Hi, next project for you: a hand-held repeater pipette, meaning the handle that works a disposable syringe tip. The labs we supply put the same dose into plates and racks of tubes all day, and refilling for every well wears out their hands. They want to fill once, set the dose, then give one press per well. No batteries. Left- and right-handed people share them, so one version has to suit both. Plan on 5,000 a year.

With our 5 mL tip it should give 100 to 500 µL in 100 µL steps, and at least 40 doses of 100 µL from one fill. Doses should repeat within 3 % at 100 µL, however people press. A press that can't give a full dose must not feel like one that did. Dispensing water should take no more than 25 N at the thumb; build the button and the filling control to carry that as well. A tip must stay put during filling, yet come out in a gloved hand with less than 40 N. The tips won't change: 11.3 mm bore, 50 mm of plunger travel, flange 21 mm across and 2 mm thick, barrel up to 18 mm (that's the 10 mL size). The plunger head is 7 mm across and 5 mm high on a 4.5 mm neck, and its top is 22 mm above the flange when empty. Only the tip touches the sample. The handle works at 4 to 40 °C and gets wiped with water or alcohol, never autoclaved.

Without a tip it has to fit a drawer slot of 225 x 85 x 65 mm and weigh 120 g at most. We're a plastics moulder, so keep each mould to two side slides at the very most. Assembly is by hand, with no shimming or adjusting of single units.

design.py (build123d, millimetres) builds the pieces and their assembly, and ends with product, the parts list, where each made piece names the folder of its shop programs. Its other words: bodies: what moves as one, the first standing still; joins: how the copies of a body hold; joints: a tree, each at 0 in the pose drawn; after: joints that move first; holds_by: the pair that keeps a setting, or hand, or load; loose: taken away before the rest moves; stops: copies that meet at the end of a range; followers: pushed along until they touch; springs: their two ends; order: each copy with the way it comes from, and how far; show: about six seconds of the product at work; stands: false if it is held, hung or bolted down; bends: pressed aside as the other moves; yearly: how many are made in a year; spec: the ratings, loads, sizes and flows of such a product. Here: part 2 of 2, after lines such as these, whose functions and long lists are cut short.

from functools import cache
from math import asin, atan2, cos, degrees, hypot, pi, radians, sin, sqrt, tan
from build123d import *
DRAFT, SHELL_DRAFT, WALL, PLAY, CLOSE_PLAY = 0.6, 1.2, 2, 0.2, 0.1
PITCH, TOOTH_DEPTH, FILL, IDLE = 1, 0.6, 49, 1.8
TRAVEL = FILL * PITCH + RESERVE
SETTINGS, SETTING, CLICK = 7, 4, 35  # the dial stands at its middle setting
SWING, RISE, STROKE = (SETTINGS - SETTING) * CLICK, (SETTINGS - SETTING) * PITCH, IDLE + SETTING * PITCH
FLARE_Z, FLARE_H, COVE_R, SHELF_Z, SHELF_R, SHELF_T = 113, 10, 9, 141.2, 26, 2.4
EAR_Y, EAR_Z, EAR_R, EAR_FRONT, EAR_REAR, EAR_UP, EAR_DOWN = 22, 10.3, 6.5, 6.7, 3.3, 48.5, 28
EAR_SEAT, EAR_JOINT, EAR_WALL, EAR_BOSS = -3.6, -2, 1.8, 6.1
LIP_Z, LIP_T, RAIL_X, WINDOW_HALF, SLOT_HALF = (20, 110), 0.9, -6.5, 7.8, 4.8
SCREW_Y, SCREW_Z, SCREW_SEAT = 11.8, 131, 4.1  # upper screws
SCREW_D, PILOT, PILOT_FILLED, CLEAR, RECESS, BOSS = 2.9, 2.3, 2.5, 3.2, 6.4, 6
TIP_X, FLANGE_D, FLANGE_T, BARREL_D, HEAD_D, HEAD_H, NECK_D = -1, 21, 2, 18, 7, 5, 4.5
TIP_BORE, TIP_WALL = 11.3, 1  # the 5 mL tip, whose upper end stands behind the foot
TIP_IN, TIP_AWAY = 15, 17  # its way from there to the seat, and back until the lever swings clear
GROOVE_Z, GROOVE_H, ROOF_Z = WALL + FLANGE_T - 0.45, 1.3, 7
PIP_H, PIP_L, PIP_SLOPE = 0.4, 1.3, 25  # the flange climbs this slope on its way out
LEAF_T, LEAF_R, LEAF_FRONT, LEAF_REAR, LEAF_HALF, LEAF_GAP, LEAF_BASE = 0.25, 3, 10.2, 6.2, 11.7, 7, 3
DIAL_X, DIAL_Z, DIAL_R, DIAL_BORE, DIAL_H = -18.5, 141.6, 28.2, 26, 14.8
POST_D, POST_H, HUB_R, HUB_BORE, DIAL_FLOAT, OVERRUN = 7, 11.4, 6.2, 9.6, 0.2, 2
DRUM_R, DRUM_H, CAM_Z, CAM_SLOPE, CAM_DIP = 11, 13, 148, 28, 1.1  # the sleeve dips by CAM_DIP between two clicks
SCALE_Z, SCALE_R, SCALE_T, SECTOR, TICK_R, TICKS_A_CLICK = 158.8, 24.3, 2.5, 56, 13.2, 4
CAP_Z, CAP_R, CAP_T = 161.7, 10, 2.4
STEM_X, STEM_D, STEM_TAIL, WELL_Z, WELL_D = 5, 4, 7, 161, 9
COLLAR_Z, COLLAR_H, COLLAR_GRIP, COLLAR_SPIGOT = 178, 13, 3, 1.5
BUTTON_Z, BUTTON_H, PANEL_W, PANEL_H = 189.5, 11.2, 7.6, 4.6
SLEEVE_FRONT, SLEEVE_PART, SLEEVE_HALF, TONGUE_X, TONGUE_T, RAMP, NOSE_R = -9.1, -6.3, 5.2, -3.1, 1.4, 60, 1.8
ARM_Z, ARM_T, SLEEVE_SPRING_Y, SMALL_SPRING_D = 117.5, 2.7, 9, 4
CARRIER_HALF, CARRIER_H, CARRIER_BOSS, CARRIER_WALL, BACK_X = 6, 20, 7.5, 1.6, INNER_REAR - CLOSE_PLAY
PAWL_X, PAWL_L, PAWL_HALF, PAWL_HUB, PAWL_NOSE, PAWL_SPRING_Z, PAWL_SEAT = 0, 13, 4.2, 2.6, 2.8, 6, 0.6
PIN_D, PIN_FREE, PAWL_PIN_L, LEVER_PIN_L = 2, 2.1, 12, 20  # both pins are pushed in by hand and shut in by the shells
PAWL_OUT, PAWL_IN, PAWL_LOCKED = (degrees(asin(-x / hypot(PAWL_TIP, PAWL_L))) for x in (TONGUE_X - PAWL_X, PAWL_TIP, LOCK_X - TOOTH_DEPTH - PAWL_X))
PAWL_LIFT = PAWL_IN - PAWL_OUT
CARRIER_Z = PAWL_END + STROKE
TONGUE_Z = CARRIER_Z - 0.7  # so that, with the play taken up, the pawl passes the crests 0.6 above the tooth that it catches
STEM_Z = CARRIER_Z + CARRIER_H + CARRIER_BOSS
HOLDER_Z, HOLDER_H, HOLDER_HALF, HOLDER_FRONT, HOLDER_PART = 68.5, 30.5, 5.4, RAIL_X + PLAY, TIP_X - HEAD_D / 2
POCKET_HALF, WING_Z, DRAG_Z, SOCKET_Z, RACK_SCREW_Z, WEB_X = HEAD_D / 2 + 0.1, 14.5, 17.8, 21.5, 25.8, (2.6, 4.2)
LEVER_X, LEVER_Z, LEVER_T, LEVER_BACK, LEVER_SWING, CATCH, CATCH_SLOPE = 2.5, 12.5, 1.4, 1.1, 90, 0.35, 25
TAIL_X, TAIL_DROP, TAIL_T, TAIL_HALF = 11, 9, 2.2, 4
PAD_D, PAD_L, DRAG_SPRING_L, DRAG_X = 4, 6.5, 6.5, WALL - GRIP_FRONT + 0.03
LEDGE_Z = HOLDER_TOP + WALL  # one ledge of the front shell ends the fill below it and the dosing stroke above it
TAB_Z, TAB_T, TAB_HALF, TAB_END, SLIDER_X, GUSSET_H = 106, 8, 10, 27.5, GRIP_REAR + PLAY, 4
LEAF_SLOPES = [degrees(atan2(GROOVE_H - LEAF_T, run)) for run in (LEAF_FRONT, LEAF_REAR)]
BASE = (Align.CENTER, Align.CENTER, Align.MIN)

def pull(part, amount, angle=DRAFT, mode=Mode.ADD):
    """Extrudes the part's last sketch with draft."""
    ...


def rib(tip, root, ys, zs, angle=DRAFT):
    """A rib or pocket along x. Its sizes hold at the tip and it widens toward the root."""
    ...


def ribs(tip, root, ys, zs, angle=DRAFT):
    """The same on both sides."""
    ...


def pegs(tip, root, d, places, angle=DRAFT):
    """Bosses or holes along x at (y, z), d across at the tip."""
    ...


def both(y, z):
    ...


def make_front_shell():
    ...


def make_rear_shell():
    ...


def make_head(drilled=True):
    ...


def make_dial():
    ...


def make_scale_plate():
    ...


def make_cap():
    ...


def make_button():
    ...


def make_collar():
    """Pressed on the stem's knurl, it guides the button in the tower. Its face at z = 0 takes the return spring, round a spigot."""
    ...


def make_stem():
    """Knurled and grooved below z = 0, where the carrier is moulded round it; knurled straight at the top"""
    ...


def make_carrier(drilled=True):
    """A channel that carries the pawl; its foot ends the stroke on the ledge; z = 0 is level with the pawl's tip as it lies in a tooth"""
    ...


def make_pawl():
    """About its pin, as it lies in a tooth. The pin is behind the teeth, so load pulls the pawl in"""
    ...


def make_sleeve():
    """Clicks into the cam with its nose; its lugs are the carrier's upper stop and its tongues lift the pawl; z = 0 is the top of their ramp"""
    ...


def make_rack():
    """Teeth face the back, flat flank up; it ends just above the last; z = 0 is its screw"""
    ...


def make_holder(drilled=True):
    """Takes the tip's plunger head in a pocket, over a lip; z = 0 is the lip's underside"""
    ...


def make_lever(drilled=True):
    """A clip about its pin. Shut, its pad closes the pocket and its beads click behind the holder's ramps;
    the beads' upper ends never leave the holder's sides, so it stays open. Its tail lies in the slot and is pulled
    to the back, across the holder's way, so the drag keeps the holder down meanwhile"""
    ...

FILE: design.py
def make_slider():
    """z = 0 is its screw."""
    tab_z, foot = TAB_Z - HOLDER_Z - RACK_SCREW_Z, SOCKET_Z - RACK_SCREW_Z + 0.1
    with BuildPart() as gussets:
        add(ribs(SLIDER_X + WALL + GUSSET_H, SLIDER_X + 1, (4.2, 5.7), (foot + 1, tab_z + 1)))
        split(bisect_by=Plane((SLIDER_X + WALL, 0, foot + 1), z_dir=(2 * foot + 1, 0, GUSSET_H)))
    with BuildPart() as slider:
        with BuildSketch(Plane.YZ.offset(SLIDER_X)):
            with Locations((0, tab_z)):
                Rectangle(2 * TAB_HALF, TAB_T, align=(Align.CENTER, Align.MIN))
        pull(slider, TAB_END - SLIDER_X, 1.5)
        fillet([e for e in slider.edges().group_by(Axis.X)[-1] if abs(e.center().Y) > 1], 6)
        fillet([e for e in slider.edges() if e.center().X > SLIDER_X + 1 and abs(e.center().Z - tab_z - TAB_T / 2) > 1], 2.2)
        with BuildSketch(Plane.YZ.offset(SLIDER_X)) as plate:
            with Locations((0, foot - 1)):
                Rectangle(2 * (SLOT_HALF + WALL), tab_z + 3 - foot, align=(Align.CENTER, Align.MIN))
            fillet(plate.vertices().group_by(Axis.Y)[0], 3)
        extrude(amount=WALL)
        add(gussets.part)
        add(rib(TAB_END - 3.5, SLIDER_X, (3 - TAB_HALF, TAB_HALF - 3), (tab_z + 2.3, tab_z + TAB_T - 2.3), 1.5), mode=Mode.SUBTRACT)
        add(rib(WEB_X[1], SLIDER_X, (0.1 - POCKET_HALF, POCKET_HALF - 0.1), (foot, -foot)))
        add(pegs(SLIDER_X + WALL, 0, CLEAR, [(0, 0)], 0), mode=Mode.SUBTRACT)
    return slider.part


def leaf_blank():
    """Outline of the flange spring in the flat, as (x, y, corner radius); the bend lies on x = 0."""
    front, rear = (hypot(run, GROOVE_H - LEAF_T) for run in (LEAF_FRONT, LEAF_REAR))
    half = [(LEAF_BASE - front, LEAF_GAP, 3), (rear, LEAF_GAP, 0.8), (rear, LEAF_HALF, 0.8), (-front, LEAF_HALF, 0.8)]
    return half + [(x, -y, r) for x, y, r in half[::-1]]


def make_flange_spring():
    """A U of strip whose bowed legs press the tip's flange on its ledge; its front part lies on z = 0"""
    angle = sum(LEAF_SLOPES)
    allowance = radians(angle) * (LEAF_R + LEAF_T / 2)
    with BuildSketch() as blank:
        with BuildLine():
            FilletPolyline([p[:2] for p in leaf_blank()], radius=[p[2] for p in leaf_blank()], close=True)
        make_face()
    hinge = Axis((-allowance / 2, 0, LEAF_R + LEAF_T), (0, -1, 0))
    with BuildPart() as tips:
        extrude(blank.sketch, LEAF_T, dir=(0, 0, 1))
        split(bisect_by=Plane.YZ.offset(allowance / 2))
    with BuildPart() as spring:
        extrude(blank.sketch, LEAF_T, dir=(0, 0, 1))
        split(bisect_by=Plane.YZ.offset(-allowance / 2), keep=Keep.BOTTOM)
        revolve(spring.faces().group_by(Axis.X)[-1], hinge, angle)
        add(tips.part.translate((-allowance, 0, 0)).rotate(hinge, angle))
    return spring.part


# Coil springs: wire, outer diameter, active coils, free and fitted length
SPRINGS = {
    "Return spring": (0.6, 8.5, 7, 31, COLLAR_Z - WELL_Z),
    "Sleeve spring": (0.35, SMALL_SPRING_D, 16, 25.5, ARM_Z - LEDGE_Z),
    "Drag spring": (0.4, 3.8, 7, 10, DRAG_SPRING_L),
    "Pawl spring": (0.25, 3, 5, 6.4, round(BACK_X - CARRIER_WALL - PAWL_X + PAWL_SEAT - (PAWL_SPRING_Z + 1.5) * sin(radians(PAWL_LIFT)) + 0.02, 2)),
}


def coil(name):
    wire, outer, _, _, length = SPRINGS[name]
    with BuildPart() as spring:
        Cylinder(outer / 2, length, align=BASE)
        Cylinder(outer / 2 - wire, length, align=BASE, mode=Mode.SUBTRACT)
    return spring.part


def make_return_spring():
    return coil("Return spring")


def make_sleeve_spring():
    return coil("Sleeve spring")


def make_drag_spring():
    return coil("Drag spring")


def make_pawl_spring():
    return coil("Pawl spring")


def make_screw(d, length):
    """Pan-head screw for plastics, with a cross recess."""
    head, high = 0.95 * d, 0.83 * d
    with BuildPart() as screw:
        with BuildSketch(Plane.XZ):
            Polygon((0, -length), (0.1 * d, -length), (d / 2, 0.8 * d - length), (d / 2, 0), (head, 0), (head, high), (0, high), align=None)
        revolve()
        fillet(screw.edges().group_by(Axis.Z)[-1], 0.35 * d)
        with BuildSketch(Plane.XY.offset(high)):
            Rectangle(d, 0.3 * d)
            Rectangle(0.3 * d, d)
        extrude(amount=-high / 2, mode=Mode.SUBTRACT)
    return screw.part


def make_washer(outside, bore, height):
    with BuildPart() as washer:
        with BuildSketch():
            Circle(outside / 2)
            Circle(bore / 2, mode=Mode.SUBTRACT)
        extrude(amount=height)
    return washer.part


def make_pin(length):
    with BuildPart() as pin:
        Cylinder(PIN_D / 2, length, align=BASE)
        chamfer(pin.edges().filter_by(GeomType.CIRCLE), 0.2)
    return pin.part


def make_drag_pad():
    """Rubs flat on the front shell and keeps the holder wherever it is left"""
    with BuildPart() as pad:
        Cylinder(PAD_D / 2, PAD_L, align=BASE)
    return pad.part


def make_tip_barrel():
    """The syringe tip's flange and barrel, down to the foot's sole at z = 0"""
    with BuildPart() as barrel:
        Cylinder(TIP_BORE / 2 + TIP_WALL, WALL, align=BASE)
        with Locations((0, 0, WALL)):
            Cylinder(FLANGE_D / 2, FLANGE_T, align=BASE)
        Hole(TIP_BORE / 2)
    return barrel.part


def make_tip_plunger():
    """The tip's plunger, pushed in: head, neck and shank, down to the foot's sole at z = 0"""
    head = HOLDER_Z - TRAVEL + WALL
    with BuildPart() as plunger:
        Cylinder(TIP_BORE / 2 - CLOSE_PLAY, WALL + FLANGE_T, align=BASE)
        Cylinder(NECK_D / 2, head, align=BASE)
        with Locations((0, 0, head)):
            Cylinder(HEAD_D / 2, HEAD_H, align=BASE)
    return plunger.part


TIP_AT = (TIP_X + TIP_IN, 0, 0)
PAWL_AT, LEVER_AT = (PAWL_X, 0, CARRIER_Z + PAWL_L), (LEVER_X, 0, HOLDER_Z + LEVER_Z)
PAWL_SPRING_AT = (BACK_X - CARRIER_WALL, 0, CARRIER_Z + PAWL_L - PAWL_SPRING_Z)
SLEEVE_SPRINGS_AT = [(SLEEVE_PART + ARM_T / 2, y, LEDGE_Z) for y in (SLEEVE_SPRING_Y, -SLEEVE_SPRING_Y)]
DRAG_AT, DRAG_SPRING_AT = (DRAG_X, 0, HOLDER_Z + DRAG_Z), (DRAG_X + PAD_L, 0, HOLDER_Z + DRAG_Z)
TO_FRONT, TO_REAR, ACROSS = (0, -90, 0), (0, 90, 0), (90, 0, 0)

if __name__ == "__main__":
    foot_screw, shell_screw, sleeve_spring = make_screw(SCREW_D, 8), make_screw(SCREW_D, 9.5), make_sleeve_spring()
    assembly = Compound(children=[
        Location((0, 0, 0)) * make_front_shell(),  # Front shell-1
        Location((0, 0, 0)) * make_rear_shell(),  # Rear shell-1
        Location((0, 0, 0)) * make_head(),  # Head-1
        *[Location((EAR_SEAT, y, z), TO_FRONT) * foot_screw for y, z in both(EAR_Y, EAR_Z)],  # Foot screw
        *[Location((SCREW_SEAT, y, z), TO_REAR) * shell_screw for y, z in both(SCREW_Y, SCREW_Z)],  # Shell screw
        Location((TIP_X, 0, GROOVE_Z - 0.03), (0, LEAF_SLOPES[0], 0)) * make_flange_spring(),  # Flange spring-1
        Location((DIAL_X, 0, DIAL_Z)) * make_dial(),  # Dial-1
        Location((DIAL_X, 0, SHELF_Z + POST_H)) * make_washer(9, 4.3, 0.8),  # Washer-1
        Location((DIAL_X, 0, SHELF_Z + POST_H + 0.8)) * make_screw(3.5, 9.5),  # Dial screw-1
        Location((DIAL_X, 0, SCALE_Z)) * make_scale_plate(),  # Scale plate-1
        Location((DIAL_X, 0, CAP_Z)) * make_cap(),  # Cap-1
        Location((0, 0, TONGUE_Z)) * make_sleeve(),  # Stop sleeve-1
        *[Location(at) * sleeve_spring for at in SLEEVE_SPRINGS_AT],  # Sleeve spring
        Location((0, 0, CARRIER_Z)) * make_carrier(),  # Carrier-1
        Location(PAWL_AT, (0, -PAWL_LIFT, 0)) * make_pawl(),  # Pawl-1
        Location(Vector(PAWL_AT) + (0, PAWL_PIN_L / 2, 0), ACROSS) * make_pin(PAWL_PIN_L),  # Pawl pin-1
        Location(PAWL_SPRING_AT, TO_FRONT) * make_pawl_spring(),  # Pawl spring-1
        Location((STEM_X, 0, STEM_Z)) * make_stem(),  # Stem-1
        Location((STEM_X, 0, WELL_Z)) * make_return_spring(),  # Return spring-1
        Location((STEM_X, 0, COLLAR_Z)) * make_collar(),  # Collar-1
        Location((0, 0, BUTTON_Z)) * make_button(),  # Button-1
        Location((0, 0, HOLDER_Z)) * make_holder(),  # Plunger holder-1
        Location((0, 0, HOLDER_Z + RACK_SCREW_Z)) * make_rack(),  # Rack-1
        Location((0, 0, HOLDER_Z + RACK_SCREW_Z)) * make_slider(),  # Slider-1
        Location((SLIDER_X + WALL, 0, HOLDER_Z + RACK_SCREW_Z), TO_REAR) * make_screw(SCREW_D, 13),  # Slider screw-1
        Location(DRAG_AT, TO_REAR) * make_drag_pad(),  # Drag pad-1
        Location(DRAG_SPRING_AT, TO_REAR) * make_drag_spring(),  # Drag spring-1
        Location(LEVER_AT) * make_lever(),  # Lock lever-1
        Location(Vector(LEVER_AT) + (0, LEVER_PIN_L / 2, 0), ACROSS) * make_pin(LEVER_PIN_L),  # Lever pin-1
        Location(TIP_AT) * make_tip_barrel(),  # Tip barrel-1
        Location(TIP_AT) * make_tip_plunger(),  # Tip plunger-1
    ])

WHITE, NAVY, BLACK, STEEL = "#e6e4ea plastic", "#232a3c plastic", "#111318 plastic", "stainless steel"
POM = "acetal (POM)"
MADE = {
    "Front shell": ("ABS", WHITE), "Rear shell": ("ABS", WHITE), "Head": ("ABS", WHITE), "Scale plate": ("ABS", "#f3f1f7 plastic"),
    "Dial": (POM, BLACK), "Cap": ("ABS", NAVY), "Button": ("ABS", NAVY), "Collar": (POM, BLACK), "Slider": (POM, NAVY),
    "Stop sleeve": ("PBT-GF30", "white plastic"), "Drag pad": (POM, "white plastic"), "Carrier": (POM, BLACK), "Plunger holder": (POM, BLACK), "Lock lever": (POM, NAVY),
    "Rack": ("PPS-GF40", "#6b5b45 plastic"), "Pawl": ("stainless steel 420", STEEL), "Stem": ("stainless steel 303", STEEL),
    "Flange spring": ("stainless spring steel 301", STEEL), **{name: ("stainless steel 304", STEEL) for name in SPRINGS},
}
BOUGHT = {"Foot screw": "TAPPING 2.9x8", "Shell screw": "TAPPING 2.9x9.5", "Slider screw": "TAPPING 2.9x13", "Dial screw": "TAPPING 3.5x9.5",
          "Washer": "ISO7089 M4", "Pawl pin": "ISO2338 2x12", "Lever pin": "ISO2338 2x20"}
PIECES = {name: {"folder": name.lower().replace(" ", "_"), "material": material, "finish": finish} for name, (material, finish) in MADE.items()}
PIECES |= {name: {"bought": size, "finish": STEEL} for name, size in BOUGHT.items()}
PIECES |= {name: {"bought": "syringe tip 5 mL", "prop": True, "material": material, "finish": finish, "grams": 2.5}
           for name, material, finish in (("Tip barrel", "PP", "clear"), ("Tip plunger", "HDPE", "white plastic"))}
PIECES["Flange spring"]["flexible"] = PIECES["Lock lever"]["flexible"] = True


def spring(copy, base, start, mover, way):
    end = Vector(start) + Vector(way) * SPRINGS[copy[:-2]][4]
    return {"copy": copy, "from": [base, list(start)], "to": [mover, list(end)]}


def put(copies, way, travel):
    return {"put": copies.split(", "), "from": way, "travel": travel}


def act(name, joint, start, end, grip, at, by, curve):
    return {"act": name, "joint": joint, "from": start, "to": end, "grip": grip, "at": at, "hold": "Front shell-1", "by": by, "curve": curve, "source": "worked"}


def from_seat(*curve):
    """A curve over the tip's distance from its seat, as values of its joint."""
    return [[round(out - TIP_IN, 1), force] for out, force in curve]


TAB_TOP, TAB_UNDER, TAIL_AT = [TAB_END - 6, 0, TAB_Z + TAB_T - 0.4], [TAB_END - 6, 0, TAB_Z + 0.4], [TAIL_X - 1, 0, HOLDER_Z - TAIL_DROP + 1]
DRAG, CATCHES = ["Drag spring-1", ["Drag pad-1", "Front shell-1"]], [["Lock lever-1", "Plunger holder-1"]]
FLANGE_RIM = [TIP_AT[0] + FLANGE_D / 2, 0, WALL + FLANGE_T / 2]
FLANGE_GRIP = [["Flange spring-1", "Tip barrel-1"], ["Tip barrel-1", "Rear shell-1"]]
UP, DOWN, BACK, AHEAD, SIDE = [0, 0, 1], [0, 0, -1], [1, 0, 0], [-1, 0, 0], [0, 1, 0]
LONGEST, TURN = STROKE + RISE, SWING + OVERRUN

product = {
    "name": "Handheld repeater pipette",
    "yearly": 5000,
    "stands": False,  # it is held in the hand or hung in a stand; its foot is too small to stand on
    "pieces": PIECES,
    "bodies": {
        "frame": ["Front shell-1"],
        "dial": ["Dial-1", "Cap-1"],
        "sleeve": ["Stop sleeve-1"],
        "button": ["Carrier-1", "Pawl pin-1", "Stem-1", "Collar-1", "Button-1"],
        "pawl": ["Pawl-1"],
        "holder": ["Plunger holder-1", "Rack-1", "Slider-1", "Slider screw-1", "Lever pin-1"],
        "drag pad": ["Drag pad-1"],
        "lever": ["Lock lever-1"],
        "tip plunger": ["Tip plunger-1"],
        "tip barrel": ["Tip barrel-1"],
    },
    "joins": [["Cap-1", "Dial-1", "snap"], ["Carrier-1", "Stem-1", "overmould"], ["Collar-1", "Stem-1", "press"], ["Button-1", "Stem-1", "press"]],
    "joints": [
        {"name": "dial", "type": "hinge", "on": "frame", "moves": "dial", "at": [DIAL_X, 0, DIAL_Z + 5], "axis": DOWN, "range": [-TURN, TURN], "holds_by": ["Stop sleeve-1", "Dial-1"]},
        {"name": "sleeve", "type": "slide", "on": "frame", "moves": "sleeve", "at": [SLEEVE_PART, 0, ARM_Z], "axis": UP, "range": [-RISE - CAM_DIP, RISE + 0.1]},
        # The button slides in head and rear shell and only rests against the sleeve; its stroke is 2.8 at the lowest setting and 8.8 at the highest
        {"name": "press", "type": "slide", "on": "sleeve", "moves": "button", "at": [STEM_X, 0, WELL_Z], "axis": DOWN, "range": [0, LONGEST], "after": {"dial": SWING}},
        {"name": "pawl", "type": "hinge", "on": "button", "moves": "pawl", "at": list(PAWL_AT), "axis": SIDE, "range": [0, round(PAWL_LOCKED - PAWL_OUT, 2)]},
        {"name": "plunger", "type": "slide", "on": "frame", "moves": "holder", "at": [TIP_X, 0, HOLDER_Z + DRAG_Z], "axis": DOWN, "range": [0, TRAVEL], "holds_by": ["Drag pad-1", "Front shell-1"]},
        {"name": "drag", "type": "slide", "on": "holder", "moves": "drag pad", "at": list(DRAG_AT), "axis": BACK, "range": [0, 0.3]},
        {"name": "lock", "type": "hinge", "on": "holder", "moves": "lever", "at": list(LEVER_AT), "axis": [0, -1, 0], "range": [0, LEVER_SWING], "after": {"plunger": TRAVEL}, "holds_by": ["Lock lever-1", "Plunger holder-1"]},
        {"name": "tip", "type": "slide", "on": "frame", "moves": "tip plunger", "at": list(TIP_AT), "axis": BACK, "range": [-TIP_IN, TIP_AWAY], "after": {"plunger": TRAVEL, "lock": LEVER_SWING}, "loose": True},
        {"name": "flange", "type": "slide", "on": "tip plunger", "moves": "tip barrel", "at": list(TIP_AT), "axis": UP, "range": [0, PIP_H + CLOSE_PLAY]},
    ],
    "stops": [
        {"joint": "dial", "at": -TURN, "between": ["Dial-1", "Head-1"]},
        {"joint": "dial", "at": TURN, "between": ["Dial-1", "Head-1"]},
        {"joint": "press", "at": 0, "between": ["Carrier-1", "Stop sleeve-1"]},
        {"joint": "press", "at": LONGEST, "between": ["Carrier-1", "Front shell-1"]},
        {"joint": "plunger", "at": 0, "between": ["Plunger holder-1", "Front shell-1"]},
        {"joint": "plunger", "at": TRAVEL, "between": ["Plunger holder-1", "Front shell-1"]},
        {"joint": "lock", "at": 0, "between": ["Lock lever-1", "Plunger holder-1"]},
        {"joint": "lock", "at": LEVER_SWING, "between": ["Lock lever-1", "Plunger holder-1"]},
    ],
    "followers": [
        {"joint": "sleeve", "between": ["Stop sleeve-1", "Dial-1"], "toward": 1},
        {"joint": "drag", "between": ["Drag pad-1", "Front shell-1"], "toward": -1},
        {"joint": "pawl", "between": ["Pawl-1", "Rack-1", "Stop sleeve-1", "Front shell-1"], "toward": 1},
        {"joint": "flange", "between": ["Tip barrel-1", "Rear shell-1"], "toward": -1},
    ],
    "bends": [["Lock lever-1", "Plunger holder-1"], ["Flange spring-1", "Tip barrel-1"]],
    "springs": [
        spring("Return spring-1", "frame", (STEM_X, 0, WELL_Z), "button", UP),
        *[spring(f"Sleeve spring-{k + 1}", "frame", at, "sleeve", UP) for k, at in enumerate(SLEEVE_SPRINGS_AT)],
        spring("Pawl spring-1", "button", PAWL_SPRING_AT, "pawl", AHEAD),
        spring("Drag spring-1", "drag pad", DRAG_SPRING_AT, "holder", BACK),
    ],
    "order": [  # cam, hub, pawl and the carrier's guides are greased, the holder's track runs dry; a fixture holds the sprung pieces until they are shut in
        # The carrier leaves the mould with the stem in it
        {"group": "pawl unit", "steps": [{"put": ["Stem-1"]}, put("Carrier-1", DOWN, 10), put("Pawl spring-1", AHEAD, 15), put("Pawl-1", AHEAD, 15), put("Pawl pin-1", SIDE, 15)]},
        {"group": "rack unit", "steps": [{"put": ["Plunger holder-1"]}, put("Rack-1", AHEAD, 15), put("Lock lever-1", DOWN, 20), put("Lever pin-1", SIDE, 30),
                                         put("Drag spring-1", AHEAD, 15), put("Drag pad-1", AHEAD, 10)]},
        {"group": "sleeve unit", "steps": [{"put": ["Stop sleeve-1"]}, put("Sleeve spring-1, Sleeve spring-2", DOWN, 15)]},
        {"put": ["Front shell-1"]}, put("Flange spring-1", BACK, 20), put("@sleeve unit", BACK, 20), put("@rack unit", BACK, 20), put("@pawl unit", BACK, 25),
        put("Dial-1", UP, 60), put("Washer-1", UP, 15), put("Dial screw-1", UP, 25), put("Head-1", UP, 75),
        # While the back is open, an anvil under the carrier's boss takes the press
        put("Return spring-1", UP, 40), put("Collar-1", UP, 25), put("Button-1", UP, 15),
        put("Rear shell-1", BACK, 25), put("Shell screw-1, Shell screw-2", BACK, 20), put("Foot screw-1, Foot screw-2", AHEAD, 15),
        put("Slider-1", BACK, 15), put("Slider screw-1", BACK, 20),
        *[{"put": [copy], "path": [[0, 0, 12], [-50, 0, 0]]} for copy in ("Scale plate-1", "Cap-1")],
        put("Tip barrel-1, Tip plunger-1", BACK, TIP_AWAY),
    ],
    "spec": {
        "size": [74, 57, 200], "grams": 100, "mates": [], "wetted": [], "meets": ["water", "ethanol"], "range_c": [4, 40],
        "work": [{"drive": "dial", "by": "finger", "out": "sleeve", "travel": (SETTINGS - 1) * PITCH}],
        "loads": [{"joint": "press", "newtons": 25}, {"joint": "plunger", "newtons": 25}],
        "acts": [
            act("slider down", "plunger", 0, TRAVEL, "Slider-1", TAB_TOP, DRAG, [[0, 2], [1, 1.7], [TRAVEL, 1.7]]),
            act("lock lever open", "lock", 0, LEVER_SWING, "Lock lever-1", TAIL_AT, CATCHES, [[0, 0.5], [4, 2], [8, 0.8], [60, 0.6], [LEVER_SWING, 0.4]]),
            act("syringe tip in", "tip", TIP_AWAY, -TIP_IN, "Tip barrel-1", FLANGE_RIM, FLANGE_GRIP,
                [[TIP_AWAY, 0], *from_seat((12.3, 0), (11.7, 20), (11.5, 14), (8, 14), (7.5, 12), (1.1, 12), (1, 3), (0.2, 2), (0, 7))]),
            act("lock lever close", "lock", LEVER_SWING, 0, "Lock lever-1", TAIL_AT, CATCHES, [[LEVER_SWING, 0.4], [60, 0.6], [8, 0.8], [4, -0.5], [0, 2]]),
            act("volume dial", "dial", 0, SWING, "Dial-1", [DIAL_X, -DIAL_R, DIAL_Z + DIAL_H / 2], ["Return spring-1", "Sleeve spring-1", "Sleeve spring-2", ["Stop sleeve-1", "Dial-1"]],
                [[k * CLICK + a, torque] for k in range(SETTINGS - SETTING) for a, torque in ((0, 10), (1, 68), (8, 70), (16, -15), (34, -15))] + [[SWING, 10]]),
            act("fill", "plunger", TRAVEL, 0, "Slider-1", TAB_UNDER, [*DRAG, "suction"], [[TRAVEL, 12], [TRAVEL - 1, 10], [0, 10]]),
            act("dispense step", "press", 0, LONGEST, "Button-1", [STEM_X, 0, BUTTON_Z + BUTTON_H], ["Return spring-1", "Pawl spring-1", *DRAG, "back pressure"],
                [[0, 3.6], [IDLE, 4.2], [IDLE + 0.2, 12], [IDLE + 1, 11], [LONGEST, 13]]),
            act("empty", "plunger", 0, TRAVEL, "Slider-1", TAB_TOP, [*DRAG, "back pressure"], [[0, 11], [1, 9], [TRAVEL, 9]]),
            act("syringe tip out", "tip", -TIP_IN, TIP_AWAY, "Tip barrel-1", FLANGE_RIM, FLANGE_GRIP,
                [*from_seat((0, 7), (0.2, 16), (1, 29), (1.1, 12), (7.5, 12), (8, 10), (11.5, 9), (12.3, 0)), [TIP_AWAY, 0]]),
        ],
    },
    "show": [
        {"move": {"dial": SWING, "tip": TIP_AWAY}, "seconds": 0.8},
        *[step for dose in (1, 2, 3) for step in (
            {"move": {"press": IDLE}, "seconds": 0.15},
            {"move": {"press": LONGEST, "plunger": dose * SETTINGS * PITCH}, "seconds": 0.4},
            {"move": {"press": 0}, "seconds": 0.3})],
        {"move": {"plunger": TRAVEL}, "seconds": 0.5},
        {"move": {"lock": LEVER_SWING}, "seconds": 0.4},
        {"move": {"tip": -TIP_IN}, "seconds": 0.4},
        {"move": {"lock": 0}, "seconds": 0.3},
        {"move": {"lock": LEVER_SWING}, "seconds": 0.3},
        {"move": {"tip": TIP_AWAY}, "seconds": 0.4},
        {"move": {"lock": 0}, "seconds": 0.4},
        {"move": {"plunger": 0}, "seconds": 0.9},
        {"move": {"dial": 0, "tip": 0}, "seconds": 0.5},
    ],
}
